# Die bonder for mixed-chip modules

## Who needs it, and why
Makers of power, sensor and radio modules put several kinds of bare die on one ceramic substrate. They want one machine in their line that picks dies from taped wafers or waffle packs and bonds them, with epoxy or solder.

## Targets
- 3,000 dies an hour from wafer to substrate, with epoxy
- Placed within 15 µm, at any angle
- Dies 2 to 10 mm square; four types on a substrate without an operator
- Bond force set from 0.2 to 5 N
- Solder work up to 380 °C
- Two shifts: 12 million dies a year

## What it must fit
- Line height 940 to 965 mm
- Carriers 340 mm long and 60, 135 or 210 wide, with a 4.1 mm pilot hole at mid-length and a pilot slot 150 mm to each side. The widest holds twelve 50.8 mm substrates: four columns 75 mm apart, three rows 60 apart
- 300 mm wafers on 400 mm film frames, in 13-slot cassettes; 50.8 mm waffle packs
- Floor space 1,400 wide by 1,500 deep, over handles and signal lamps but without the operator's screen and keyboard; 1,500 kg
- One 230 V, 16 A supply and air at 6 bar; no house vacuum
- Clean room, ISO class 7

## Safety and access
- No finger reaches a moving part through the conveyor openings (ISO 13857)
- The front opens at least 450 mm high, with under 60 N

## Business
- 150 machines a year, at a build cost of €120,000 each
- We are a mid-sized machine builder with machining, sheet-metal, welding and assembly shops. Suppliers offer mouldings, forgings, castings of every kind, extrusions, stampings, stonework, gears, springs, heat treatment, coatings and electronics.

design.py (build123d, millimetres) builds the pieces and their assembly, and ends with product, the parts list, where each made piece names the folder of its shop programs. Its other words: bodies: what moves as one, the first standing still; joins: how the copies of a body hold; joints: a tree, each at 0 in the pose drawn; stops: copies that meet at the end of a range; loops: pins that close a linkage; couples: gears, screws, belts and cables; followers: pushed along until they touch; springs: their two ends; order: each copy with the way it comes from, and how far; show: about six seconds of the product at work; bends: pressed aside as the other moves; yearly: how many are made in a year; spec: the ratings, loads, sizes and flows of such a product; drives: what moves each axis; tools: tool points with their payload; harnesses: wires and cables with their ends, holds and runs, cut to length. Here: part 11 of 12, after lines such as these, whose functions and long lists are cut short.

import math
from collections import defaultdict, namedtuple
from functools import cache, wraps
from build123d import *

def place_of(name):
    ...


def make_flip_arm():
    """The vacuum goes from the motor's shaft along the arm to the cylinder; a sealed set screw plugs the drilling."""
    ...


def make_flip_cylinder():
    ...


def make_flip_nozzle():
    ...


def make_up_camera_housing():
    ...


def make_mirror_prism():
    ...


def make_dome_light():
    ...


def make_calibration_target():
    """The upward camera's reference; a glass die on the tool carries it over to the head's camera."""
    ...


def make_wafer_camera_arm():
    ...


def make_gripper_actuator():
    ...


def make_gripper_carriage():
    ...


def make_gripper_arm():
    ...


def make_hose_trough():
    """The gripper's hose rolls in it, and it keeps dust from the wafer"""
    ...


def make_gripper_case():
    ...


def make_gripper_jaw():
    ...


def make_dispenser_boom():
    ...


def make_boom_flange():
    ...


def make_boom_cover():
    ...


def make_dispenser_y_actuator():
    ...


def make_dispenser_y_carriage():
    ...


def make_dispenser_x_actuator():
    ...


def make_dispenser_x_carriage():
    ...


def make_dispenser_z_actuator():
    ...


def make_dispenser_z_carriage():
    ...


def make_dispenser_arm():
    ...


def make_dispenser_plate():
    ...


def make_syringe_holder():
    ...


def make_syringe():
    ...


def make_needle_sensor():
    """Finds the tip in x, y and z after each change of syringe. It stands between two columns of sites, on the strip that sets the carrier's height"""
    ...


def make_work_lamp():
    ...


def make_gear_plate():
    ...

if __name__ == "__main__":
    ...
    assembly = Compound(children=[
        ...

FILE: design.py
        place_of("Flip arm") * make_flip_arm(),  # Flip arm-1
        place_of("Flip cylinder") * make_flip_cylinder(),  # Flip cylinder-1
        place_of("Flip nozzle") * make_flip_nozzle(),  # Flip nozzle-1
        place_of("Up camera housing") * make_up_camera_housing(),  # Up camera housing-1
        place_of("Mirror prism") * make_mirror_prism(),  # Mirror prism-1
        place_of("Dome light") * make_dome_light(),  # Dome light-1
        place_of("Calibration target") * make_calibration_target(),  # Calibration target-1
        place_of("Wafer camera arm") * make_wafer_camera_arm(),  # Wafer camera arm-1
        place_of("Gripper actuator") * make_gripper_actuator(),  # Gripper actuator-1
        place_of("Gripper carriage") * make_gripper_carriage(),  # Gripper carriage-1
        place_of("Gripper arm") * make_gripper_arm(),  # Gripper arm-1
        place_of("Hose trough") * make_hose_trough(),  # Hose trough-1
        place_of("Gripper case") * make_gripper_case(),  # Gripper case-1
        place_of("Gripper jaw") * make_gripper_jaw(),  # Gripper jaw-1
        place_of("Dispenser boom") * make_dispenser_boom(),  # Dispenser boom-1
        place_of("Boom flange") * make_boom_flange(),  # Boom flange-1
        place_of("Boom cover") * make_boom_cover(),  # Boom cover-1
        place_of("Dispenser y actuator") * make_dispenser_y_actuator(),  # Dispenser y actuator-1
        place_of("Dispenser y carriage") * make_dispenser_y_carriage(),  # Dispenser y carriage-1
        place_of("Dispenser x actuator") * make_dispenser_x_actuator(),  # Dispenser x actuator-1
        place_of("Dispenser x carriage") * make_dispenser_x_carriage(),  # Dispenser x carriage-1
        place_of("Dispenser z actuator") * make_dispenser_z_actuator(),  # Dispenser z actuator-1
        place_of("Dispenser z carriage") * make_dispenser_z_carriage(),  # Dispenser z carriage-1
        place_of("Dispenser arm") * make_dispenser_arm(),  # Dispenser arm-1
        place_of("Dispenser plate") * make_dispenser_plate(),  # Dispenser plate-1
        place_of("Syringe holder") * make_syringe_holder(),  # Syringe holder-1
        place_of("Syringe") * make_syringe(),  # Syringe-1
        place_of("Needle sensor") * make_needle_sensor(),  # Needle sensor-1
        place_of("Work lamp") * make_work_lamp(),  # Work lamp-1
        place_of("Gear plate") * make_gear_plate(),  # Gear plate-1
